Laboratories that study insect flight need a flying robot bee: a flapping-wing machine of insect size that takes off, hovers and steers indoors while cameras track it. An integrator fits each robot to one laboratory's flight arena, with its cameras, amplifiers and control computer, and adds that laboratory's own small payload.

The robot flies on a thin tether, so it carries no battery, sensor or controller. The arena already has four high-voltage amplifier channels with a common ground, and these must drive it. The controller sets height, roll and pitch by changing the four channels independently. Heading need not be controlled.

Flights are short, in still, dry air at room temperature. Many end in a safety net, so the drive should not be brittle. The robot may start from a stand under its body. The payload is glued on top, at the centre. People work beside the arena, so the high voltage must be well insulated from the robot's body.

| Item | Target or limit |
|---|---|
| Yearly volume | 20 robots |
| Mass, without payload and tether | at most 0.85 g |
| Payload, in hover | 0.5 g |
| Circle swept by the wing tips | at most 65 mm across |
| Height, wings at rest, without payload | at most 12 mm |
| Supply, each of four channels | 0 to 1,925 V, at most 10 mA peak to peak |
| Real power, whole robot | about 1 W |
| Insulation test, live parts to body | 2.2 kV |

The designer's answer:

**What hover asks**

At the mass limit with payload, the wings must lift (0.85 + 0.5) g × 9.81 = 13.2 mN, or 3.3 mN each with four wings. The hardest load isn't the air but turning each wing round at the end of every stroke.

**Four wings, four drives**

1. *Four equal modules in a level cross.* Each has one drive and one wing, so each channel sets the lift on one side, which gives roll and pitch directly. Two wings on each drive would double the inertia: the beat falls from about 400 to 290 Hz, and total lift changes by 2 × (290/400)² = 1.05. That is 5 % more for twice the wings, so I keep one.

2. *Beat: 60° peak to peak at 400 Hz.* The blade is about 60 mm², acting about 9 mm from the stroke axis. With a lift coefficient of 1.6, four wings give 1.2 × 1.6 × 4,860e-12 × (0.524 × 2,513)² = 16 mN.

**A muscle that suits the amplifiers**

3. *A rolled silicone actuator.* A coil and magnet needs current. For 0.3 N at 5 mA in 0.3 T it takes 200 m of wire, which is 560 mg of copper per module even at 0.02 mm diameter. A piezoelectric bender suits the supply but is brittle in a net. Silicone layers with electrodes between them need voltage and little current, and they are soft.

4. *Roll size.* Ten electrodes lie between 36 µm layers in a 0.4 mm strip, wound 3.5 turns to about 5.8 mm across and 5 mm long. The strip's section is about 18 mm².
   - Blocked force: the field is 1,925 V / 36 µm = 53 V/µm, a pressure of 0.07 MPa. Half of that over 18 mm² is about 0.6 N. I rate it at 0.3 N working.
   - Spring: 0.4 MPa × 18.3 / 5 = 1.5 N/mm.
   - Mass: 18 × 5 × 1.15 = 104 mg each, over half the robot.

**Resonance supplies the stroke**

5. *Crank of 0.835 mm.* The 60° stroke needs 0.835 mm of travel, but the static push gives only 0.6/1.5 = 0.4 mm. So the wing must resonate on the roll.
   - Stiffness: the flexures add about 1 N/mm, so (1.5 + 1) × 0.835² = 1.74 N mm/rad.
   - Inertia: 240 mg mm² for the wing and 38 for the roll and cap.
   - Result: 398 Hz.
   - A 0.6 mm crank would turn the wing further per millimetre, but resonates near 350 Hz, where lift falls to about 12 mN.

6. *Force balance for each wing.*
   - Air: 0.013 N × 10.08 mm = 0.131 N mm, or 0.16 N at the roll in mid-stroke.
   - Loss in the silicone, at a loss factor of 0.1: 0.06 N.
   - Together 0.22 N of the 0.3 N available. But only nine of the strip's eleven layers lie between electrodes, which leaves nearer 0.25 N: to be worked out by layer.
   - Reversal takes 0.79 N mm, which the springs return.

7. *Rest angle.* Voltage only lengthens the roll, so the linkages are fitted 12° back. The wings then beat evenly about the cross.

**Hinges without pins**

8. *Polyimide flexures between carbon skins.* Play of 0.02 mm in a pin would be 1.4° at this crank, and it would wear at 400 Hz. The main films are 75 µm thick, open over 0.9 mm at pivot and knee. The knee bends 37°, a mean strain of 0.075 × 0.648 / 1.8 = 2.7 %, with higher local peaks. A 0.6 mm gap would give 4 %, past polyimide's yield near 3 %. A longer gap buckles sooner under the 0.85 N push.

9. *Two guide linkages.* They lie above and below the main one, with their hinge lines turned 90° to it, and keep the soft roll's outer cap from swinging sideways. They have the same crank, with 50 µm film over 0.6 mm.

10. *Passive wing pitch.* A drive for pitch would add mass, so inertia and air turn the blade on a 25 µm film, open over 0.54 mm along the 14 mm span. Its stiffness is 2,500 × 14 × 0.025³ / (12 × 0.54) = 0.084 N mm/rad. With about 8.5 mg mm² of blade it resonates at 500 Hz, just above the beat. Film of 12.7 µm would resonate near 180 Hz and turn over late.

**A frame the roll bulges out of**

11. *Twelve flat carbon parts per module, 0.16 mm thick, tabbed and glued.* The frame is 3 mm wide. The wider roll stands out through 6.5 × 6.8 mm side windows, which also let it in. Two flat webs, 4.7 mm apart, join the modules.

12. *Insulation.* Carbon conducts, so the caps, keys, drive plates and links that touch the live end are glass-fibre laminate. The live contact lies about 0.75 mm from the side plate's beam. Air alone leaves little margin there, so varnish covers the contact's rim. Its tongue and wire joint still lie bare on the cap's lug, and must be varnished too.

**Making 80 modules a year**

- Frame parts, caps and webs: laser-cut sheet, with no tooling. Inside corners keep a radius, and tabs have 0.1 mm of play at each end, which glue fills.
- Linkages and wings: laser-cut plies, stacked on pins, pressed with sheet adhesive and cut free. Every ply must be flat, so the wing's mount is built from plies, not folds.
- Rolls: silicone spin-coated in layers, electrodes stamped through a mask, the strip cut and wound.
- Ground plate: etched copper-clad board.
- Bought: silver-filled resin, varnish, and fully insulated 0.04 mm copper wire rated for 3 kV.

**Wires**

Four live wires and one ground wire form the tether. Each live wire runs from its outer contact in a slack loop, which takes up the cap's motion, to a glued eye in the side plate, then on unbroken. The four ground leads meet on the plate on the lower web.

**Assembly and service**

1. Key and bond the caps and drive plate to the roll, then seal the rims.
2. Close the frame round its cross members and end plates; add rungs and ribs.
3. Pass the roll through the side window, draw it back until its key is home in the base plate, and glue it.
4. Slide in the guides, then the main linkage, each to its stop. The stops set the 12°.
5. Slide the wing's root into its mount and glue it.
6. Sweep each module on test leads from 100 to 500 Hz; set the beat and the voltage limit.
7. Join the modules on the webs in a square jig, then fit the wires and varnish the live tongues and joints.

A module can be tested alone before step 7. Afterwards, replacing one means cutting glue.

**Check against the brief**

- Volume, 20 a year: the processes suit it; assembly hours are to be timed.
- Mass: to be weighed. I calculate 0.75 g without the joint glue, which leaves 0.1 g for it.
- Payload, 0.5 g: to be tested. It's glued to the upper web's ring. At 0.75 g it needs 12.3 mN, and at the mass limit 13.2 mN. Each metre of tether lifted adds about 0.8 mN, so the integrator must tell us that length. Allowing for wing bending and a stroke below 60°, I expect about 14 mN. If the silicone's loss factor is 0.15, that may drop to just under 12 mN, which would miss the payload, so each batch must be checked against the ordered 0.1 before winding.
- Swept circle: met, 2 × (14.0 + 15.4) = 59 mm of 65 mm.
- Height: met, 6.0 + 4.1 = 10.1 mm of 12 mm.
- Supply: 1,925 V met. Current, at an estimated 1.5 nF, is 1,925 × 2,513 × 1.5e-9 = 7.3 mA peak to peak, of 10 mA; to be measured.
- Power, about 1 W: to be tested. The mechanical share is about 0.5 W.
- Insulation at 2.2 kV: to be tested.
- Roll and pitch: provided by separate channels; control is to be tested.
- Net landings: to be tested. The drive is soft, but the wings hang lowest and touch first, so the load on their spars has to be worked out. For take-off the robot needs a stand, which isn't drawn yet.

Flexure life stays open. Mean strain stays below 3 %, but local peaks are estimated at 3.4 % in hover with the payload and 3.7 % at full voltage, both past yield. Before release the main films must become thinner or their gaps longer, with buckling and beat calculated afresh. Full stroke is for short climbs, and the linkages are wearing parts whose life must be measured.

design.py (build123d, millimetres) builds the pieces and their assembly, and ends with product, the parts list, where each made piece names the folder of its shop programs. Its other words: bodies: what moves as one, the first standing still; joins: how the copies of a body hold; joints: a tree, each at 0 in the pose drawn; loops: pins that close a linkage; springs: their two ends; cables: drawn only; order: each copy with the way it comes from, and how far; show: about six seconds of the product at work; carries: the load of its use; yearly: how many are made in a year; spec: the ratings, loads, sizes and flows of such a product; drives: what moves each axis; tools: tool points with their payload; balances: it walks, flies, swims or balances.

FILE: design.py
"""Four-wing robotic bee, 750 mg: four like modules in a level cross on two centre webs.

In a module x runs outward from the robot's centre, y across, z up from the roll's axis.
Voltage lengthens the elastomer roll, which pushes three flexure linkages: the main one swings
the wing, the two guides keep the roll straight. Inertia and air pitch the wing on its film hinge.
"""

from collections import namedtuple
from math import asin, atan2, ceil, cos, degrees, floor, pi, radians, sin, sqrt, tan

from build123d import *


Stock = namedtuple("Stock", "nearest ordered")
CARBON = Stock("phenolic laminate", "cross-plied carbon fibre laminate")
BAR_CARBON = Stock("aluminium 7075-T6", "carbon fibre laminate, fibres along the span")
SPAR_CARBON = Stock("phenolic laminate", "carbon fibre laminate, fibres along the spars")
GLASS = Stock("G10 laminate", "glass-fibre laminate")  # it insulates
POLYIMIDE = Stock("polyimide film", "polyimide film")
POLYESTER = Stock("PET", "polyester film")
ELASTOMER = Stock("silicone", "addition-curing actuator silicone, 0.4 MPa, loss factor 0.1, with nanotube electrodes")
SHEET = 0.16
SKIN = 0.08  # 70 um of carbon with its sheet adhesive
PLY = 0.2  # with its sheet adhesive
FILM, GUIDE_FILM = 0.075, 0.05  # in the main linkage it bears the wing's reversal, and in the guides it holds the cap sideways
HINGE_FILM = 0.025
MEMBRANE = 0.002
LINK, GUIDE_LINK = 0.25, 0.1  # the main link and its coupler stay straight under the blocked roll
FIT = 0.05  # the play of a key or link in its slot
PLAY = 0.1  # for each cut edge of a tab joint; the glue fills it
SLOT = SHEET + PLAY
CORNER = 0.08  # the least inside radius that the laser leaves

# Actuator
ROLL_X = 8.8  # from the robot's centre to the middle of the roll
ROLL_D, ROLL_LENGTH = 5.8, 5
VOLTS = 1925
WORKING, BLOCKED = 0.3, 0.6  # newtons, estimated from the field in the layers and the roll's section
STRIP = 0.4
LAYER, ELECTRODES = 0.036, 10  # a layer of silicone lies on each side of each electrode
MARGIN, END_MARGIN = 0.3, 1  # the electrodes reach the strip's two edges in turn, and stay this far from its other edge and its ends
WIND_PITCH = 0.41
HALF_TURNS = 7
SEAM_ANGLE = 40
CONTACT = 0.1  # the paste cures in a gauge across the caps, and so takes up the strip's tolerance
CONTACT_BORE, CONTACT_TONGUE = 2.4, 0.4
SEAL_RIM, SEAL_LENGTH, SEAL_D = 0.25, 0.7, 5.1  # the flare at each end of the roll
CAP_D = 6.1
LUG_REACH, LUG_WIDTH = 3.7, 0.8
KEY_WIDTH, KEY_DEPTH, KEY_PRONGS = 2.3, 0.4, 2  # across the roll's bore, into it, and across the two prongs
LEAD_IN = 0.1
DRIVE_WIDTH, DRIVE_HEIGHT, DRIVE_CORNER = 2, 5.9, 0.5
ROLL_IN = ROLL_X - ROLL_LENGTH / 2
ROLL_OUT = ROLL_X + ROLL_LENGTH / 2
BASE_X = ROLL_IN - CONTACT - SHEET
DRIVE_X = ROLL_OUT + CONTACT + SHEET

# Airframe
FRAME_WIDTH, FRAME_HEIGHT, END_HEIGHT = 3, 8.2, 7.7
WINDOW_LENGTH, WINDOW_HEIGHT = 6.5, 6.8
POST, INNER_POST = 0.85, 0.55
HORN, SHOULDER = 0.45, 0.15
NOTCH_Z, NOTCH_HEIGHT = 2.35, 0.3
BAY, CROWN = 2.3, 2.7
EAR, TAB = 0.2, 1
MORTISE = TAB + 2 * PLAY
BEAM_Z = 3.6
RAIL, CROSSBAR = 0.16, 0.5
TONGUE = 0.25
RUNG_Z, RUNG_DEPTH = 1.35, 0.5
FRONT_TABS_Z = (-2.65, 0, 2.65)
BASE_TABS_Z = (-2.4, 0, 2.4)
EYE_X, EYE_Z, EYE_D = BASE_X - 0.35, 3.25, 0.25  # anchors the live wire
TOP = FRAME_HEIGHT / 2
INSIDE = FRAME_WIDTH - 2 * SHEET
FRAME_IN = BASE_X - INNER_POST
FRAME_MID = BASE_X + WINDOW_LENGTH / 2
FRAME_OUT = BASE_X + WINDOW_LENGTH + POST
HORN_X = FRAME_IN - HORN
FRONT_X = FRAME_OUT - RUNG_DEPTH - SHEET
BAYS_X = [FRAME_MID + k * BAY for k in (-1, 0, 1)]
RIBS_X = [FRAME_MID + k * BAY / 2 for k in (-1, 1)]

# Centre
RING_D, RING_BORE = 5.6, 4.8
BAR, BAR_Y = 0.24, 1.05
PLATE_D, PLATE = RING_D, 0.4  # flush with the ring that it lies on
GROUND_PAD = (1.8, 0)  # of the right module
LACE, WIRE_HOLE = (0.9, 0.9), 0.4  # the ground wire is laced through the plate beside its solder hole
LEAD_D, LIVE_WAY = 0.08, 2.6  # the live wires run this far beside their modules' axes
SLACK_X, SLACK_Z = 1.3, 2.2  # a loop in each live wire takes up the outer cap's beat
TAIL_Z = -4.6  # where the wires leave the robot and go on as its tether

# Linkages, all with one crank, as they are pressed flat: x outward from the fixed flexure, y along the hinge lines, z from the fixed film to the pushed one
HINGE_LENGTH = 1.8
GAP, GUIDE_GAP = 0.9, 0.6  # open film at pivot and knee: long enough to spring back from the beat, and too short to buckle under the roll's push
LEAF_GAP = 0.3  # between input leaf and coupler, where the film bends little and keeps the coupler straight
COUPLER, BLOCK = 0.9, 0.55  # the coupler's length
LEAF = 0.6
SPACER = 3 * PLY  # 1.2 rad of stroke a millimetre
PACKER = 0.15  # under the main ground leaf; it brings the main link onto the roll's axis
LAMINATE, GUIDE_LAMINATE = FILM + 2 * SKIN, GUIDE_FILM + 2 * SKIN
CRANK = SPACER + LAMINATE
PIVOT_X, PIVOT_Y = FRAME_OUT + 0.6, PACKER + (LAMINATE - INSIDE) / 2
GUIDE_X, GUIDE_Z = FRAME_OUT + 0.45, RUNG_Z + SHEET + GUIDE_LAMINATE / 2
GROUND_END, GUIDE_GROUND_END = (FRONT_X + SHEET - x for x in (PIVOT_X, GUIDE_X))  # the ground leaves stop on the front plate
LEAF_FRONT = -COUPLER - LEAF_GAP / 2
LEAF_END = LEAF_FRONT - LEAF
BLOCK_FRONT = GAP / 2 + BLOCK
MAIN_LINK_WIDTH, GUIDE_LINK_WIDTH = 1.15, 1.3
GUIDE_LINK_Z = GUIDE_Z + CRANK + (GUIDE_LAMINATE + GUIDE_LINK) / 2
CHEEK_TIP, CHEEK_FOOT, CHEEK_NOSE = 2.45, 0.25, 0.55  # the cheeks are flat plies, since cured laminate breaks at a fold
STAGGER = 0.3  # one cheek is shorter: the wing's root is laid on the other and slid in
TENON_Y, TENON_HEIGHT, TENON_LENGTH = 0.52, 0.26, 0.7  # on the wing's root, for the socket in the main spacer
SOCKET_PLAY = 0.02

# Wing: x from the root, y up from the hinge line
SPAN = 14
WING_X, WING_Z = 1.4, -0.1
WING_LAMINATE = HINGE_FILM + 2 * SKIN
HINGE_GAP = 0.54  # on this much open film the blade resonates just above the beat, and turns over just ahead of each reversal
BAR_TOP, BAR_TIP, BAR_BLEND = 0.6, 0.4, 1
FILM_FOOT = -0.5
SPAR_BAR, SPAR_WIDTH, SPAR_BLEND = -0.4, 0.15, 0.3
ROOT_TAB = [(1.8, BAR_TOP), (0.65, 1), (0, 1)]
ROOT_SPAR = [(0.1, -1.8), (0.25, -2.15), (3.5, -5.4)]
ROOT_SPAR_INSIDE = [(3.6, -5.3), (0.45, -1.95), (0.3, -1), (0.3, SPAR_BAR)]
SPARS = [(3.6, 5.2), (9.85, 2.9)]  # start along the span, drop at 45 degrees
TIP_HOOK = (13.85, -0.8)
TRAILING_EDGE = [(6.6, -5.9), (10.9, -4.75), (13.5, -2)]
WING_INERTIA = 240e-12  # kg m2 about the stroke axis; on the roll's 1.5 N/mm and the flexures' 1 it resonates close to the beat
PRESSURE_CENTRE, DRAG = (8.68, -3.3), 0.013  # where the air bears on the wing, and its newtons at their peak
AXIS_Z = -WING_Z - TRAILING_EDGE[0][1]  # the hanging wings reach lowest

# Motion
STROKE, PITCH, BEAT = 60, 118, 400  # degrees from peak to peak at full voltage, and hertz
MEAN = 12  # the voltage only pushes, so the wing beats about an angle this far beyond its rest
STROKE_ROOM, PITCH_ROOM = 70, 160  # kept free, with no stops
PAYLOAD = 0.0005  # kilograms
SIDES = ("right", "back", "left", "front")
REST = -MEAN  # the fitting sets all linkages back alike, so that the wings beat about the cross and the films about flat

FROM_END = (Align.MIN, Align.CENTER)
UPRIGHT = Location(Plane.XZ)
ACROSS = Location(Plane.YZ)
OVER = Rot(180, 0, 0)
BOTH = (1, -1)


def coupler_angle(stroke):
    return degrees(asin(CRANK * (1 - cos(radians(stroke))) / COUPLER))


def travel(stroke):
    """How far the input leaf stands out from neutral at that stroke angle."""
    return CRANK * sin(radians(stroke)) + COUPLER * (1 - cos(radians(coupler_angle(stroke))))


def strip(start, end, width, thickness):
    with BuildPart() as piece:
        with BuildSketch():
            with Locations((start, 0)):
                Rectangle(end - start, width, align=FROM_END)
        extrude(amount=thickness)
    return piece.part


def corners_at(sketch, *points):
    return [sketch.vertices().sort_by_distance(Vector(point))[0] for point in points]


def key_slot():
    """Takes a key's two prongs, and between them the main link or the air of the roll's bore."""
    with BuildSketch(mode=Mode.PRIVATE) as slot:
        Rectangle(LINK + FIT, KEY_PRONGS + 2 * FIT)
    return slot.sketch


# Airframe: twelve flat parts, tabbed and glued

def make_side_plate():
    with BuildPart() as plate:
        with BuildSketch():
            with BuildLine():
                upper = Polyline((HORN_X, NOTCH_Z), (FRAME_IN, NOTCH_Z), (FRAME_IN, NOTCH_Z + NOTCH_HEIGHT), (HORN_X, NOTCH_Z + NOTCH_HEIGHT),
                                 (FRAME_IN + SHOULDER, END_HEIGHT / 2), (FRAME_MID - CROWN / 2, TOP), (FRAME_MID + CROWN / 2, TOP),
                                 (FRAME_OUT, END_HEIGHT / 2), (FRAME_OUT, 0))
                mirror(upper, about=Plane.XZ)
                ThreePointArc((HORN_X, NOTCH_Z), (FRAME_IN, 0), (HORN_X, -NOTCH_Z))
            make_face()
            with Locations((FRAME_OUT, 0)):
                Rectangle(TONGUE, HINGE_LENGTH, align=FROM_END)
            with Locations((FRAME_MID, 0)):
                Rectangle(WINDOW_LENGTH, WINDOW_HEIGHT, mode=Mode.SUBTRACT)
            with Locations([(x, s * (BEAM_Z + SHEET / 2)) for x in BAYS_X for s in BOTH]):
                Rectangle(MORTISE, SLOT, mode=Mode.SUBTRACT)
            with Locations([(x, s * TOP) for x in RIBS_X for s in BOTH]):
                Rectangle(SLOT, 2 * (EAR + PLAY), mode=Mode.SUBTRACT)
            with Locations([(BASE_X, z) for z in BASE_TABS_Z]):
                Rectangle(2 * SHEET, MORTISE, mode=Mode.SUBTRACT)
            with Locations([(FRONT_X + SHEET / 2, z) for z in FRONT_TABS_Z]):
                Rectangle(SLOT, MORTISE, mode=Mode.SUBTRACT)
            with Locations([(FRAME_OUT, s * (RUNG_Z + SHEET / 2)) for s in BOTH]):
                Rectangle(2 * RUNG_DEPTH, SLOT, mode=Mode.SUBTRACT)
            with Locations([(EYE_X, s * EYE_Z) for s in BOTH]):
                Circle(EYE_D / 2, mode=Mode.SUBTRACT)
        extrude(amount=SHEET)
    return plate.part


def make_beam_web():
    starts = [BASE_X + RAIL, *(x + CROSSBAR / 2 for x in RIBS_X)]
    ends = [*(x - CROSSBAR / 2 for x in RIBS_X), FRAME_OUT - POST]
    with BuildPart() as web:
        with BuildSketch():
            with Locations((FRAME_IN + SHOULDER, 0)):
                Rectangle(FRAME_OUT - FRAME_IN - SHOULDER, INSIDE, align=FROM_END)
            with Locations([(x, 0) for x in BAYS_X]):
                Rectangle(TAB, FRAME_WIDTH)
            for start, end in zip(starts, ends):
                with Locations((start, 0)):
                    Rectangle(end - start, INSIDE - 2 * RAIL, align=FROM_END, mode=Mode.SUBTRACT)
            with Locations([(x, 0) for x in RIBS_X]):
                Rectangle(SLOT, MORTISE, mode=Mode.SUBTRACT)
        extrude(amount=SHEET)
    return web.part


def make_beam_rib():
    hanging = (Align.CENTER, Align.MAX)
    with BuildPart() as rib:
        with BuildSketch():
            Rectangle(FRAME_WIDTH, EAR, align=hanging)
            Rectangle(INSIDE - 2 * PLAY, TOP - BEAM_Z - SHEET, align=hanging)
            Rectangle(TAB, TOP - BEAM_Z, align=hanging)
        extrude(amount=SHEET)
    return rib.part


def make_base_plate():
    with BuildPart() as plate:
        with BuildSketch():
            Rectangle(INSIDE, 2 * BEAM_Z - PLAY)
            with Locations([(0, z) for z in BASE_TABS_Z]):
                Rectangle(FRAME_WIDTH, TAB)
            add(key_slot(), mode=Mode.SUBTRACT)
        extrude(amount=SHEET)
    return plate.part


def make_front_plate():
    sill, lintel = RUNG_Z + SHEET + GUIDE_LAMINATE, BEAM_Z - CROSSBAR
    with BuildPart() as plate:
        with BuildSketch():
            Rectangle(INSIDE, 2 * BEAM_Z - PLAY)
            with Locations([(0, z) for z in FRONT_TABS_Z]):
                Rectangle(FRAME_WIDTH, TAB)
            Rectangle(INSIDE - 2 * RAIL, 2 * (sill - CROSSBAR), mode=Mode.SUBTRACT)
            with Locations([(0, s * (sill + lintel) / 2) for s in BOTH]):
                Rectangle(INSIDE - 2 * RAIL, lintel - sill, mode=Mode.SUBTRACT)
        extrude(amount=SHEET)
    return plate.part


def make_rung():
    return strip(0, RUNG_DEPTH, FRAME_WIDTH, SHEET)


# Centre

def make_centre_web():
    corner = HORN_X - BAR / 2
    with BuildPart() as web:
        with BuildSketch():
            Circle(RING_D / 2)
            with PolarLocations(0, 4):
                Rectangle(HORN_X, BAR, align=FROM_END)
            with PolarLocations(HORN_X - BAR, 4):
                Rectangle(HORN + BAR - PLAY, FRAME_WIDTH, align=FROM_END)
            with PolarLocations(FRAME_IN - PLAY, 4):  # a tongue between the side plates, up to the base plate
                Rectangle(INNER_POST - SHEET + PLAY, INSIDE - 2 * PLAY, align=FROM_END)
            with PolarLocations((corner + BAR_Y) / sqrt(2), 4, start_angle=45):
                Rectangle(BAR, (corner - BAR_Y) * sqrt(2) + BAR)
            Circle(RING_BORE / 2, mode=Mode.SUBTRACT)
        extrude(amount=SHEET)
    return web.part


def make_ground_plate():
    with BuildPart() as plate:
        with BuildSketch():
            Circle(PLATE_D / 2)
            with Locations((0, 0), LACE):
                Circle(WIRE_HOLE / 2, mode=Mode.SUBTRACT)
        extrude(amount=PLATE)
    return plate.part


# Actuator

def windings():
    """The middle of each half turn and its inside radius, from the bore outward; the strip ends on +x."""
    return [((-1) ** k * WIND_PITCH / 4, ROLL_D / 2 - STRIP - k * WIND_PITCH / 2) for k in reversed(range(HALF_TURNS))]


def make_actuator_roll():
    with BuildPart() as roll:
        with BuildSketch():
            with BuildLine():
                ends = []
                for depth in (0, STRIP):
                    arcs = [CenterArc((x, 0), r + depth, 180 if x > 0 else 0, 180) for x, r in windings()]
                    ends.append((arcs[0] @ 0, arcs[-1] @ 1))
                for inside, outside in zip(*ends):
                    Line(inside, outside)
            make_face()
        extrude(amount=ROLL_LENGTH)
    return roll.part


def make_end_contact():
    """Silver paste: it joins the five electrodes that lie bare at one end of the roll, and runs out on the cap's lug, where the wire is bedded in it."""
    with BuildPart() as contact:
        with BuildSketch():
            Circle(ROLL_D / 2)
            Rectangle(LUG_REACH, CONTACT_TONGUE, align=(Align.MAX, Align.CENTER))
            Circle(CONTACT_BORE / 2, mode=Mode.SUBTRACT)
        extrude(amount=CONTACT)
    return contact.part


def make_inner_seal():
    """A fillet of varnish from the cap onto the roll, over the rim of the contact: no live edge lies bare beside the frame."""
    contact = make_end_contact()
    with BuildPart() as seal:
        with BuildSketch(Plane.XZ):
            Polygon((SEAL_D / 2, 0), (CAP_D / 2, 0), (CAP_D / 2, SEAL_RIM), (SEAL_D / 2, SEAL_LENGTH), align=None)
        revolve(axis=Axis.Z)
        add(contact, mode=Mode.SUBTRACT)
        with BuildSketch(Plane.XY.offset(CONTACT).rotated((0, 0, SEAM_ANGLE))):
            with BuildLine():
                last_turn = [CenterArc((x, 0), r + STRIP, 180 if x > 0 else 0, 180) for x, r in windings()[-2:]]
                Line(last_turn[0] @ 0, last_turn[1] @ 1)
            make_face()
        extrude(amount=SEAL_LENGTH, mode=Mode.SUBTRACT)
    return seal.part


def make_outer_seal():
    inner = make_inner_seal()
    with BuildPart() as seal:
        add(inner)
        mirror(about=Plane.XY, mode=Mode.REPLACE)
    return seal.part


def make_end_cap():
    with BuildPart() as cap:
        with BuildSketch():
            Circle(CAP_D / 2)
            Rectangle(LUG_REACH, LUG_WIDTH, align=(Align.MAX, Align.CENTER))
            add(key_slot(), mode=Mode.SUBTRACT)
        extrude(amount=SHEET)
    return cap.part


def make_cap_key():
    """Its bar centres the roll by the bore. Its prongs pass through the cap and the plate behind it, and so place and clock both."""
    with BuildPart() as key:
        with BuildSketch() as outline:
            Rectangle(KEY_DEPTH, KEY_WIDTH, align=(Align.MAX, Align.CENTER))
            Rectangle(2 * SHEET, KEY_PRONGS, align=FROM_END)
            Rectangle(2 * SHEET, MAIN_LINK_WIDTH + FIT, align=FROM_END, mode=Mode.SUBTRACT)
            ends = outline.vertices().group_by(Axis.X)
            chamfer(ends[0] + ends[-1], LEAD_IN)
        extrude(amount=LINK)
    return key.part


def make_drive_plate():
    with BuildPart() as plate:
        with BuildSketch():
            RectangleRounded(DRIVE_WIDTH, DRIVE_HEIGHT, DRIVE_CORNER)
            add(key_slot(), mode=Mode.SUBTRACT)
            with Locations([(0, s * GUIDE_LINK_Z) for s in BOTH]):
                Rectangle(GUIDE_LINK_WIDTH + 2 * FIT, GUIDE_LINK + PLAY, mode=Mode.SUBTRACT)
        extrude(amount=SHEET)
    return plate.part


# Linkages: each link is a film between two skins, and the film bends where the skins leave a gap.
# All plies are flat. Their pieces hang by both ends in carrier sheets, which are stacked on pins and pressed with dry sheet adhesive; one cut then frees the linkage.

def link(end, width, thickness):
    """Its head lies on the input leaf, and its neck runs back through the drive plate to a stop."""
    with BuildPart() as piece:
        with BuildSketch() as outline:
            with Locations((LEAF_END, 0)):
                Rectangle(LEAF, HINGE_LENGTH, align=FROM_END)
                Rectangle(LEAF_END - end, width, align=(Align.MAX, Align.CENTER))
            fillet(corners_at(outline, *((LEAF_END, s * width / 2) for s in BOTH)), CORNER)
            chamfer(outline.vertices().group_by(Axis.X)[0], LEAD_IN)
        extrude(amount=thickness)
    return piece.part


def make_main_link():
    """It stops on the cap key's bar."""
    return link(DRIVE_X - SHEET - PIVOT_X - travel(REST), MAIN_LINK_WIDTH, LINK)


def make_guide_link():
    """It stops on the cap."""
    return link(DRIVE_X - GUIDE_X - travel(REST), GUIDE_LINK_WIDTH, GUIDE_LINK)


def make_ground_packer():
    return strip(GROUND_END, -GAP / 2, HINGE_LENGTH, PACKER)


def make_ground_leaf():
    return strip(GROUND_END, -GAP / 2, HINGE_LENGTH, SKIN)


def make_guide_ground_leaf():
    return strip(GUIDE_GROUND_END, -GUIDE_GAP / 2, HINGE_LENGTH, SKIN)


def make_leaf():
    return strip(LEAF_END, LEAF_FRONT, HINGE_LENGTH, SKIN)


def make_coupler_skin():
    return strip(LEAF_FRONT + LEAF_GAP, -GAP / 2, HINGE_LENGTH, SKIN)


def make_guide_coupler_skin():
    return strip(LEAF_FRONT + LEAF_GAP, -GUIDE_GAP / 2, HINGE_LENGTH, SKIN)


def make_block_skin():
    return strip(GAP / 2, BLOCK_FRONT, HINGE_LENGTH, SKIN)


def make_guide_block_skin():
    return strip(GUIDE_GAP / 2, GUIDE_GAP / 2 + BLOCK, HINGE_LENGTH, SKIN)


def make_guide_spacer():
    return strip(GUIDE_GAP / 2, GUIDE_GAP / 2 + BLOCK, HINGE_LENGTH, CRANK - GUIDE_LAMINATE)


def block_with_nose(tip):
    """The outline of the main block's three middle plies, which run on as the wing's mount."""
    top = HINGE_LENGTH / 2
    nose = top - (top - CHEEK_NOSE) * (tip - BLOCK_FRONT) / (CHEEK_TIP - BLOCK_FRONT)
    with BuildSketch(mode=Mode.PRIVATE) as outline:
        Polygon((GAP / 2, -top), (BLOCK_FRONT, -top), (BLOCK_FRONT, CHEEK_FOOT), (tip, CHEEK_FOOT), (tip, nose), (BLOCK_FRONT, top), (GAP / 2, top), align=None)
        fillet(corners_at(outline, (BLOCK_FRONT, CHEEK_FOOT)), CORNER)
    return outline.sketch


def cheek(tip):
    with BuildPart() as piece:
        extrude(block_with_nose(tip), amount=PLY)
    return piece.part


def make_pivot_cheek():
    return cheek(CHEEK_TIP)


def make_input_cheek():
    return cheek(CHEEK_TIP - STAGGER)


def make_main_spacer():
    """It lies between the cheeks. Its nose stops the wing's root, and its socket takes the root's tenon."""
    height = TENON_HEIGHT + SOCKET_PLAY
    with BuildPart() as spacer:
        with BuildSketch() as outline:
            add(block_with_nose(WING_X))
            with Locations((WING_X, TENON_Y)):
                RectangleRounded(2 * (TENON_LENGTH + FIT), height, CORNER, mode=Mode.SUBTRACT)
            chamfer(corners_at(outline, *((WING_X, TENON_Y + s * height / 2) for s in BOTH)), FIT)
        extrude(amount=PLY)
    return spacer.part


def on_block(x, z):
    """Where a point of the block lies at rest."""
    return x * cos(radians(REST)) + z * sin(radians(REST)), z * cos(radians(REST)) - x * sin(radians(REST))


def pivot_film_line(end, gap):
    return [(end, 0), (0, 0), on_block(gap / 2 + BLOCK, 0)]


def coupler_film_line(gap):
    x = travel(REST)
    return [(x + LEAF_END, CRANK), (x - COUPLER, CRANK), on_block(0, CRANK), on_block(gap / 2 + BLOCK, CRANK)]


def flexed(line, gaps):
    """For each flexure of a film's line: its angle, and the radius of the arc that fills its gap."""
    headings = [atan2(b[1] - a[1], b[0] - a[0]) for a, b in zip(line, line[1:])]
    return [(degrees(b - a), gap / 2 / tan(abs(b - a) / 2)) for a, b, gap in zip(headings, headings[1:], gaps)]


def fitted_film(line, gaps, thickness):
    """A flat film as it sits in the module, sprung to the linkage's rest angle."""
    with BuildPart() as film:
        with BuildSketch(Plane.XZ):
            with BuildLine():
                FilletPolyline(line, radius=[radius for angle, radius in flexed(line, gaps)])
            trace(line_width=thickness)
        extrude(amount=HINGE_LENGTH / 2, both=True)
    return film.part


def make_pivot_film():
    return fitted_film(pivot_film_line(GROUND_END, GAP), [GAP], FILM)


def make_coupler_film():
    return fitted_film(coupler_film_line(GAP), [LEAF_GAP, GAP], FILM)


def make_guide_pivot_film():
    return fitted_film(pivot_film_line(GUIDE_GROUND_END, GUIDE_GAP), [GUIDE_GAP], GUIDE_FILM)


def make_guide_coupler_film():
    return fitted_film(coupler_film_line(GUIDE_GAP), [LEAF_GAP, GUIDE_GAP], GUIDE_FILM)


# Wing: pressed on pins like the linkages, with the membrane on one face

def leading_edge(foot, thickness):
    y = TENON_Y - WING_Z
    with BuildPart() as piece:
        with BuildSketch() as outline:
            Polygon((0, foot), (SPAN, foot), (SPAN, BAR_TIP), *ROOT_TAB, align=None)
            with Locations((0, y)):
                Rectangle(TENON_LENGTH, TENON_HEIGHT, align=(Align.MAX, Align.CENTER))
            chamfer(outline.vertices().group_by(Axis.X)[0], CORNER)
            fillet(corners_at(outline, *((0, y + s * TENON_HEIGHT / 2) for s in BOTH)), CORNER)
            fillet(corners_at(outline, ROOT_TAB[0]), BAR_BLEND)
        extrude(amount=thickness)
    return piece.part


def make_leading_bar():
    return leading_edge(HINGE_GAP / 2, SKIN)


def make_hinge_film():
    return leading_edge(FILM_FOOT, HINGE_FILM)


def blade():
    """The outline of all that pitches."""
    ends = [ROOT_SPAR[-1], *((x + drop, SPAR_BAR - drop) for x, drop in SPARS), TIP_HOOK]
    with BuildSketch(mode=Mode.PRIVATE) as outline:
        with BuildLine():
            Polyline(TIP_HOOK, (SPAN, SPAR_BAR), (SPAN, -HINGE_GAP / 2), (0, -HINGE_GAP / 2), *ROOT_SPAR)
            for start, middle, end in zip(ends, TRAILING_EDGE, ends[1:]):
                ThreePointArc(start, middle, end)
        make_face()
    return outline.sketch


def make_spar_frame():
    hook, across = (TIP_HOOK[0], SPAR_BAR), SPAR_WIDTH / sqrt(2)
    with BuildPart() as frame:
        with BuildSketch() as outline:
            Polygon((0, -HINGE_GAP / 2), *ROOT_SPAR, *ROOT_SPAR_INSIDE, hook, TIP_HOOK, (SPAN, SPAR_BAR), (SPAN, -HINGE_GAP / 2), align=None)
            for x, drop in SPARS:
                with Locations(Location((x, SPAR_BAR), -45) * Pos(-SPAR_WIDTH / 2, 0)):
                    Rectangle(drop * sqrt(2) + 2 * SPAR_WIDTH, SPAR_WIDTH, align=FROM_END)
            add(blade(), mode=Mode.INTERSECT)
            fillet(corners_at(outline, ROOT_SPAR_INSIDE[-1], hook, *((x - across, SPAR_BAR) for x, drop in SPARS)), SPAR_BLEND)
            fillet(corners_at(outline, *((x + across, SPAR_BAR) for x, drop in SPARS)), CORNER)
        extrude(amount=SKIN)
    return frame.part


def make_membrane():
    with BuildPart() as membrane:
        extrude(blade(), amount=MEMBRANE)
    return membrane.part


# Places

def at_rest(places):
    """The places of the blocks, couplers and input leaves of some linkages."""
    blocks = [place * Rot(0, REST, 0) for place in places]
    couplers = [block * Pos(0, 0, CRANK) * Rot(0, coupler_angle(REST) - REST, 0) for block in blocks]
    return blocks, couplers, [place * Pos(travel(REST), 0, CRANK) for place in places]


MODULES = [Pos(0, 0, AXIS_Z) * Rot(0, 0, 90 * k) for k in range(4)]
HALVES = [Pos(), OVER]
ROLL_ENDS = [Pos(ROLL_IN - CONTACT, 0, 0) * Rot(0, 0, 180), Pos(ROLL_OUT + CONTACT, 0, 0)]  # on each cap's inner face, x away from the roll
MAINS = [module * Pos(PIVOT_X, PIVOT_Y, 0) * UPRIGHT * OVER for module in MODULES]
BLOCKS, COUPLERS, INPUTS = at_rest(MAINS)
MOUNTS = [block * Pos(0, 0, CRANK / 2) * OVER for block in BLOCKS]
WINGS = [mount * Pos(WING_X, WING_Z) for mount in MOUNTS]
GUIDES = [module * half * Pos(GUIDE_X, 0, GUIDE_Z) for module in MODULES for half in HALVES]
GUIDE_BLOCKS, GUIDE_COUPLERS, GUIDE_INPUTS = at_rest(GUIDES)
LOWER_WEB_Z = AXIS_Z - NOTCH_Z - SHEET


def skins(z=0, film=FILM):
    """The places of the two skins of a film at z: the lower one first."""
    return [Pos(0, 0, z - film / 2 - SKIN), Pos(0, 0, z + film / 2)]

if __name__ == "__main__":
    centre_web, ground_plate = make_centre_web(), make_ground_plate()
    side_plate, beam_web, beam_rib = make_side_plate(), make_beam_web(), make_beam_rib()
    base_plate, front_plate, rung = make_base_plate(), make_front_plate(), make_rung()
    actuator_roll, end_contact, inner_seal, outer_seal = make_actuator_roll(), make_end_contact(), make_inner_seal(), make_outer_seal()
    end_cap, cap_key, drive_plate = make_end_cap(), make_cap_key(), make_drive_plate()
    main_link, ground_packer, ground_leaf = make_main_link(), make_ground_packer(), make_ground_leaf()
    leaf, coupler_skin, block_skin = make_leaf(), make_coupler_skin(), make_block_skin()
    main_spacer, pivot_cheek, input_cheek = make_main_spacer(), make_pivot_cheek(), make_input_cheek()
    pivot_film, guide_pivot_film, coupler_film = make_pivot_film(), make_guide_pivot_film(), make_coupler_film()
    guide_link, guide_ground_leaf, guide_spacer = make_guide_link(), make_guide_ground_leaf(), make_guide_spacer()
    guide_coupler_film, guide_coupler_skin, guide_block_skin = make_guide_coupler_film(), make_guide_coupler_skin(), make_guide_block_skin()
    leading_bar, hinge_film, spar_frame, membrane = make_leading_bar(), make_hinge_film(), make_spar_frame(), make_membrane()
    assembly = Compound(children=[
        *[Pos(0, 0, z) * centre_web for z in (LOWER_WEB_Z, AXIS_Z + NOTCH_Z)],  # Centre web
        Pos(0, 0, LOWER_WEB_Z + SHEET) * ground_plate,  # Ground plate-1
        *[m * Pos(0, y, 0) * UPRIGHT * side_plate for m in MODULES for y in (-INSIDE / 2, FRAME_WIDTH / 2)],  # Side plate
        *[m * half * Pos(0, 0, BEAM_Z) * beam_web for m in MODULES for half in HALVES],  # Beam web
        *[m * half * Pos(x - SHEET / 2, 0, TOP) * ACROSS * beam_rib for m in MODULES for half in HALVES for x in RIBS_X],  # Beam rib
        *[m * Pos(BASE_X - SHEET, 0, 0) * ACROSS * base_plate for m in MODULES],  # Base plate
        *[m * Pos(FRONT_X, 0, 0) * ACROSS * front_plate for m in MODULES],  # Front plate
        *[m * half * Pos(FRAME_OUT - RUNG_DEPTH, 0, RUNG_Z) * rung for m in MODULES for half in HALVES],  # Rung
        *[m * Pos(ROLL_IN, 0, 0) * ACROSS * Rot(0, 0, SEAM_ANGLE) * actuator_roll for m in MODULES],  # Actuator roll
        *[m * Pos(x, 0, 0) * ACROSS * end_contact for m in MODULES for x in (ROLL_IN - CONTACT, ROLL_OUT)],  # End contact
        *[m * Pos(ROLL_IN - CONTACT, 0, 0) * ACROSS * inner_seal for m in MODULES],  # Inner seal
        *[m * Pos(ROLL_OUT + CONTACT, 0, 0) * ACROSS * outer_seal for m in MODULES],  # Outer seal
        *[m * Pos(x, 0, 0) * ACROSS * end_cap for m in MODULES for x in (BASE_X, DRIVE_X - SHEET)],  # End cap
        *[m * end * Pos(0, LINK / 2, 0) * UPRIGHT * cap_key for m in MODULES for end in ROLL_ENDS],  # Cap key
        *[m * Pos(DRIVE_X, 0, 0) * ACROSS * drive_plate for m in MODULES],  # Drive plate
        *[m * Pos(0, 0, LAMINATE / 2) * main_link for m in INPUTS],  # Main link
        *[m * Pos(0, 0, -LAMINATE / 2 - PACKER) * ground_packer for m in MAINS],  # Ground packer
        *[m * skin * ground_leaf for m in MAINS for skin in skins()],  # Ground leaf
        *[m * skin * leaf for m in INPUTS for skin in skins()],  # Input leaf
        *[m * skin * coupler_skin for m in COUPLERS for skin in skins()],  # Coupler skin
        *[m * skin * block_skin for m in BLOCKS for z in (0, CRANK) for skin in skins(z)],  # Block skin
        *[m * Pos(0, 0, PLY / 2) * pivot_cheek for m in MOUNTS],  # Pivot cheek
        *[m * Pos(0, 0, -PLY / 2) * main_spacer for m in MOUNTS],  # Main spacer
        *[m * Pos(0, 0, -SPACER / 2) * input_cheek for m in MOUNTS],  # Input cheek
        *[m * pivot_film for m in MAINS],  # Pivot film
        *[m * coupler_film for m in MAINS],  # Coupler film
        *[g * guide_pivot_film for g in GUIDES],  # Guide pivot film
        *[g * guide_coupler_film for g in GUIDES],  # Guide coupler film
        *[g * Pos(0, 0, GUIDE_LAMINATE / 2) * guide_link for g in GUIDE_INPUTS],  # Guide link
        *[g * skin * guide_ground_leaf for g in GUIDES for skin in skins(film=GUIDE_FILM)],  # Guide ground leaf
        *[g * skin * leaf for g in GUIDE_INPUTS for skin in skins(film=GUIDE_FILM)],  # Guide leaf
        *[g * skin * guide_coupler_skin for g in GUIDE_COUPLERS for skin in skins(film=GUIDE_FILM)],  # Guide coupler skin
        *[g * skin * guide_block_skin for g in GUIDE_BLOCKS for z in (0, CRANK) for skin in skins(z, GUIDE_FILM)],  # Guide block skin
        *[g * Pos(0, 0, GUIDE_LAMINATE / 2) * guide_spacer for g in GUIDE_BLOCKS],  # Guide spacer
        *[w * Pos(0, 0, -WING_LAMINATE / 2 - MEMBRANE) * membrane for w in WINGS],  # Membrane
        *[w * skin * leading_bar for w in WINGS for skin in skins(film=HINGE_FILM)],  # Leading bar
        *[w * Pos(0, 0, -HINGE_FILM / 2) * hinge_film for w in WINGS],  # Hinge film
        *[w * skin * spar_frame for w in WINGS for skin in skins(film=HINGE_FILM)],  # Spar frame
    ])


# The product

OUTWARD, INWARD, LEFTWARD, RIGHTWARD, ABOVE, BELOW = (1, 0, 0), (-1, 0, 0), (0, 1, 0), (0, -1, 0), (0, 0, 1), (0, 0, -1)
BLACK, AMBER, BROWN = "#141416 plastic", "#c08a2e plastic", "#6e3514 plastic"
bodies, joins, joints, loops, drives, springs, cables, work, loads, mounting = {"airframe": []}, [], [], [], [], [], [], [], [], []


def point(place, x=0, y=0, z=0):
    return [round(v, 4) for v in (place * Pos(x, y, z)).position]


def way(place, direction, length=1):
    return [round(v, 5) for v in (place * Pos(Vector(direction).normalized() * length)).position - place.position]


def copies(name, k, each=1):
    """The copies of a piece in module or guide k."""
    return [f"{name}-{k * each + i + 1}" for i in range(each)]


def glued(*chain):
    return [[a, b, "glue"] for a, b in zip(chain, chain[1:])]


def put(names, place, direction, distance=3):
    return {"put": [names] if isinstance(names, str) else names, "from": way(place, direction), "travel": distance}


def poured(name):
    return {"put": [name], "in_place": "poured"}


def laid_up(place, core, below=(), above=()):
    """Plies go onto both faces of a film, on the press's pins. The pieces of one ply come together in their carrier sheet, and are listed in turn"""
    return [{"put": [core]}, *(put(part, place, BELOW) for part in below), *(put(part, place, ABOVE) for part in above)]


def whole(angles):
    return [floor(min(angles) - 0.2), ceil(max(angles) + 0.2)]


def linkage(kind, where, pusher, place, films, ground, pushed, coupler, block, link, packer=()):
    """Bodies, bonds and flexures of one slider-crank, and its lay-up. block: its plies, from the fixed side."""
    name, block_body, coupler_body = f"{kind} {where}", f"{kind} block {where}", f"{kind} linkage coupler {where}"
    bodies[pusher] += [link, *pushed, films[1]]  # a film runs through all its links, and is listed with the first
    bodies[block_body], bodies[coupler_body] = block, coupler
    joins.extend(glued(*packer, ground[0], films[0], ground[1]) + glued(pushed[0], films[1], pushed[1], link))
    for film, pair in ((films[0], block[:2]), (films[1], block[-2:]), (films[1], coupler)):
        joins.extend(glued(pair[0], film, pair[1], pair[0]))  # the two skins hold each other only through the film
    joins.extend(glued(*block[1:-1]))
    axis, knee = way(place, LEFTWARD), on_block(0, CRANK)
    bends = [coupler_angle(REST + turn) - coupler_angle(REST) - turn for turn in SWING]
    joints.append({"name": name, "type": "hinge", "on": "airframe", "moves": block_body, "at": point(place), "axis": axis, "range": whole(SWING), "flexes": films[0]})
    joints.append({"name": f"{kind} knee {where}", "type": "hinge", "on": block_body, "moves": coupler_body, "at": point(place, knee[0], 0, knee[1]),
                   "axis": axis, "range": whole(bends), "flexes": films[1]})
    loops.append({"between": [coupler_body, pusher], "at": point(place, travel(REST) - COUPLER, 0, CRANK), "axis": axis})  # no pin but the coupler film's first flexure
    fixed_side = laid_up(place, films[0], (ground[0], block[0], *packer), (ground[1], *block[1:-2]))
    pushed_side = laid_up(place, films[1], (pushed[0], coupler[0], block[-2]), (pushed[1], coupler[1], block[-1], link))
    return {"group": name, "steps": [*fixed_side, {"group": f"{name}, pushed side", "steps": pushed_side}, put(f"@{name}, pushed side", place, ABOVE)]}


def wire(place, body, *route):
    first, *others = ([point(place, *at), way(place, direction)] for at, direction in route)
    return {"d": LEAD_D, "finish": "#5a1a14 plastic", "through": [[body, *first], *(["airframe", *other] for other in others)]}


def leads(module, pusher):
    """One roll's wires: ground to the plate on the lower ring; live in a loop to the eye in the side plate, and on unbroken."""
    lug, side, pad_z = LUG_WIDTH / 4 - LUG_REACH, -(INSIDE + SHEET) / 2, PLATE - NOTCH_Z
    ground = [((ROLL_IN - CONTACT / 2, lug, -CONTACT_TONGUE / 2), BELOW), ((FRAME_IN, lug + 0.5, -1.2), (-2, 1, 0)), ((*GROUND_PAD, pad_z), (-1, 1, -1))]
    live = [((ROLL_OUT + CONTACT / 2, lug, CONTACT_TONGUE / 2), ABOVE), ((ROLL_X + SLACK_X, -ROLL_D / 2, SLACK_Z), INWARD), ((ROLL_X, -LUG_REACH, 0), BELOW),
            ((ROLL_X - SLACK_X, -LIVE_WAY, -EYE_Z), INWARD), ((EYE_X, side - SHEET, -EYE_Z), LEFTWARD), ((EYE_X, side + SHEET, -EYE_Z), LEFTWARD),
            ((HORN_X, 0, TAIL_Z), BELOW)]
    return [wire(module, "airframe", *ground), wire(module, pusher, *live)]


def push(turn):
    """How far the roll grows to turn a wing so far from its rest."""
    return round(travel(REST + turn) - travel(REST), 3)


SWING = [MEAN - STROKE_ROOM / 2, MEAN + STROKE_ROOM / 2]
REACH = [push(turn) for turn in SWING]
REVERSAL = WING_INERTIA * (2 * pi * BEAT) ** 2 * radians(STROKE / 2)  # newton metres that turn the wing round; at resonance the roll's spring gives them

for k, (side, module) in enumerate(zip(SIDES, MODULES)):
    sides, webs, ribs, rungs = copies("Side plate", k, 2), copies("Beam web", k, 2), copies("Beam rib", k, 4), copies("Rung", k, 2)
    caps, keys, contacts, guide_links, bars, spars = (copies(name, k, 2) for name in ("End cap", "Cap key", "End contact", "Guide link", "Leading bar", "Spar frame"))
    base, front, roll, inner, outer, drive, main_rod, hinge, film = (f"{name}-{k + 1}" for name in (
        "Base plate", "Front plate", "Actuator roll", "Inner seal", "Outer seal", "Drive plate", "Main link", "Hinge film", "Membrane"))
    pusher, wing = f"elastomer actuator {side}", f"wing {side}"

    # The airframe. Ribs, rungs and centre webs are also glued into the side plates' notches, by fillets too small to list
    joins += [[plate, part, "glue"] for plate in sides for part in (*webs, base, front)]
    joins += glued(ribs[0], webs[0], ribs[1]) + glued(ribs[2], webs[1], ribs[3]) + glued(rungs[0], front, rungs[1]) + glued("Centre web-1", base, "Centre web-2")
    steps = [{"put": [sides[0]]}, put(webs, module, LEFTWARD), put([base, front], module, LEFTWARD), put(sides[1], module, LEFTWARD),
             put(rungs, module, OUTWARD), put(ribs[:2], module, ABOVE), put(ribs[2:], module, BELOW)]

    # Nothing slides and nothing stops it: the three linkages guide the outer cap, and the voltage sets its travel
    bodies[pusher] = [contacts[1], outer, caps[1], keys[1], drive]
    joins += glued(base, caps[0], contacts[0], roll) + glued(contacts[1], caps[1], drive) + glued(inner, caps[0], keys[0]) + glued(outer, caps[1], keys[1])
    joints.append({"name": pusher, "type": "slide", "on": "airframe", "moves": pusher, "at": point(module, ROLL_OUT), "axis": way(module, OUTWARD), "range": REACH})
    springs.append({"copy": roll, "from": ["airframe", point(module, ROLL_IN)], "to": [pusher, point(module, ROLL_OUT)]})
    drives.append({"joint": pusher, "by": [roll, contacts[1]], "rated": WORKING, "peak": BLOCKED, "speed": round(pi * BEAT * CRANK * radians(STROKE))})
    cables += leads(module, pusher)

    # The capped roll goes in through the window clear of the base plate, and is then drawn back until its key is home
    outer_end = [{"put": [drive]}, put(caps[1], module, INWARD), put(keys[1], module, INWARD), poured(contacts[1])]
    steps += [{"group": f"roll {side}", "steps": [{"put": [caps[0]]}, put(keys[0], module, OUTWARD), poured(contacts[0]), put(roll, module, OUTWARD),
                                                  {"group": f"outer cap {side}", "steps": outer_end}, put(f"@outer cap {side}", module, OUTWARD), poured(inner), poured(outer)]},
              {"put": [f"@roll {side}"], "path": [way(module, OUTWARD, 2 * SHEET), way(module, RIGHTWARD, 8)]}]

    # Each guide slides along its rung until its ground leaf meets the front plate and its link the cap
    for half, level in enumerate(("upper", "lower")):
        g = 2 * k + half
        ground, plies = copies("Guide ground leaf", g, 2), copies("Guide block skin", g, 4)
        guide = linkage("guide", f"{side} {level}", pusher, GUIDES[g], copies("Guide pivot film", g) + copies("Guide coupler film", g),
                        ground, copies("Guide leaf", g, 2), copies("Guide coupler skin", g, 2), [*plies[:2], *copies("Guide spacer", g), *plies[2:]], guide_links[half])
        joins += glued(rungs[half], ground[0]) + glued(drive, guide_links[half])
        steps += [guide, put(f"@{guide['group']}", module, OUTWARD)]

    # The main linkage slides along one side plate until its packer meets the front plate and its link the key
    packer, plies = copies("Ground packer", k), copies("Block skin", k, 4)
    mount = copies("Pivot cheek", k) + copies("Main spacer", k) + copies("Input cheek", k)
    main = linkage("stroke", side, pusher, MAINS[k], copies("Pivot film", k) + copies("Coupler film", k), copies("Ground leaf", k, 2),
                   copies("Input leaf", k, 2), copies("Coupler skin", k, 2), [*plies[:2], *mount, *plies[2:]], main_rod, packer)
    joins += glued(sides[0], *packer) + [[main_rod, part, "glue"] for part in (drive, caps[1], keys[1])]
    work.append({"drive": pusher, "by": "motor", "out": f"stroke {side}", "travel": STROKE, "newtons": round(DRAG * (WING_X + PRESSURE_CENTRE[0]), 3), "rated": WORKING})  # the motor is the roll
    steps += [main, put(f"@{main['group']}", module, OUTWARD)]

    # The wing's root goes between the cheeks, its tenon into the socket. Below the hinge film, sheet adhesive fills its place between the spars
    bodies[f"stroke block {side}"] += [*bars, hinge]
    bodies[wing] = [*spars, film]
    joins += glued(mount[2], bars[0], hinge, bars[1], mount[0]) + glued(film, spars[0], hinge, spars[1], spars[0])
    joints.append({"name": f"pitch {side}", "type": "hinge", "on": f"stroke block {side}", "moves": wing, "at": point(WINGS[k], SPAN / 2),
                   "axis": way(WINGS[k], OUTWARD), "range": [-PITCH_ROOM / 2, PITCH_ROOM / 2], "flexes": hinge})
    loads += [{"joint": pusher, "newtons": BLOCKED}, {"joint": f"stroke {side}", "newton_metres": round(REVERSAL, 5)},
              {"on": film, "newtons": DRAG, "way": way(WINGS[k], ABOVE), "at": point(WINGS[k], *PRESSURE_CENTRE)}]
    steps += [{"group": wing, "steps": laid_up(WINGS[k], hinge, (bars[0], spars[0], film), (bars[1], spars[1]))}, put(f"@{wing}", WINGS[k], OUTWARD)]
    mounting += [{"group": f"module {side}", "steps": steps}, put(f"@module {side}", module, OUTWARD)]

joins += glued("Ground plate-1", "Centre web-1")
cables.append(wire(MODULES[0], "airframe", ((0, 0, PLATE - NOTCH_Z), ABOVE), ((*LACE, PLATE - NOTCH_Z), BELOW), ((*LACE, TAIL_Z), BELOW)))
order = [{"put": ["Centre web-1"]}, put("Ground plate-1", Pos(), ABOVE), *mounting[:2], put("Centre web-2", MODULES[0], INWARD), *mounting[2:]]


def beat(sizes, seconds):
    """One wing beat in four quarters, each wing at its share of the full stroke; the trailing edge lags."""
    return [{"seconds": seconds / 4, "move": {name: round(value, 3) for side, size in zip(SIDES, sizes) for name, value in (
        (f"elastomer actuator {side}", push(size * (MEAN + end * STROKE / 2))), (f"pitch {side}", size * lag * PITCH / 2))}}
        for end, lag in ((1, 0), (0, -1), (-1, 0), (0, 1))]


def piece(folder, stock=CARBON, finish=BLACK, **more):
    return {"folder": folder, "material": stock.nearest, "stock": stock.ordered, "finish": finish, **more}


def pieces(names, *how, **more):
    return {name: piece(name.lower().replace(" ", "_"), *how, **more) for name in names}


product = {
    "name": "Four-wing flying robot bee",
    "yearly": 20,
    "pieces": {
        **pieces(("Centre web", "Side plate", "Beam web", "Beam rib", "Base plate", "Front plate", "Rung", "Ground packer", "Ground leaf", "Guide ground leaf",
                  "Coupler skin", "Block skin", "Main spacer", "Guide spacer", "Pivot cheek", "Input cheek", "Guide leaf", "Guide coupler skin", "Guide block skin")),
        "Input leaf": piece("leaf"),
        "Ground plate": {"folder": "ground_plate", "material": "FR4", "finish": BLACK},
        "Actuator roll": piece("actuator_roll", ELASTOMER, "#3e3a44 plastic"),
        "End contact": {"bought": "silver-filled conductive resin that bonds to silicone", "material": "resin", "finish": "#6b6c70 plastic", "grams": 0.0075},
        **{name: {"bought": "high-voltage insulating varnish, 20 kV/mm", "material": "resin", "finish": "#232327 plastic", "grams": 0.002} for name in ("Inner seal", "Outer seal")},
        **pieces(("End cap", "Drive plate"), GLASS),
        **pieces(("Cap key", "Main link", "Guide link"), GLASS, "#c9c0a4 plastic"),
        **pieces(("Pivot film", "Coupler film"), POLYIMIDE, BROWN, flexible=True),
        **pieces(("Guide pivot film", "Guide coupler film", "Hinge film"), POLYIMIDE, AMBER, flexible=True),
        "Leading bar": piece("leading_bar", BAR_CARBON),
        "Spar frame": piece("spar_frame", SPAR_CARBON),
        "Membrane": piece("membrane", POLYESTER, "clear"),
    },
    "bodies": bodies,
    "joins": joins,
    "joints": joints,
    "loops": loops,
    "springs": springs,
    "drives": drives,
    "tools": [{"on": "Centre web-2", "at": [RING_D / 2, 0, AXIS_Z + NOTCH_Z + SHEET], "payload_kg": PAYLOAD}],
    "carries": [{"on": ["Centre web-2"], "newtons": round(PAYLOAD * 9.81, 4)}],
    "balances": True,  # it flies; the wings hang lowest, so it takes off from a stand under its frames
    # Supply: four amplifiers off the robot, each 0 to 1925 V at 400 Hz and 8 mA from peak to peak, with the current limits,
    # the bleed resistors, the enclosure's interlock and the stop button. No sensor, encoder or brake is aboard.
    # Each roll (about 1.5 nF): amplifier, live wire, outer contact, five electrodes; the five between them, inner contact, ground lead,
    # ground plate (J1 right, J2 back, J3 left, J4 front), J5, ground wire. The caps insulate, and the frames carry no current.
    # All wire is fully insulated copper, 0.04 mm, grade FIW 6 of IEC 60317-56, proof against 3 kV. A live wire has no joint but its contact.
    # The five wires go on unbroken as the tether, which is left out from below the frames
    # They are fitted last, with silver adhesive on the lugs and a drop of glue in each eye and in the lacing hole; the drops aren't drawn
    "cables": cables,
    "order": order,
    "show": [*beat((0.5, 0.5, 0.5, 0.5), 1.2), *beat((1, 1, 1, 1), 1.2), *beat((1, 1, 1, 1), 1.2), *beat((1, 0.8, 0.5, 0.8), 1.2), *beat((0.8, 1, 0.8, 0.5), 1.2),
             {"seconds": 0.3, "move": {f"{joint} {side}": 0 for joint in ("elastomer actuator", "pitch") for side in SIDES}}],
    "spec": {"grams": 0.75, "volts": VOLTS, "watts": 1, "work": work, "loads": loads},
}
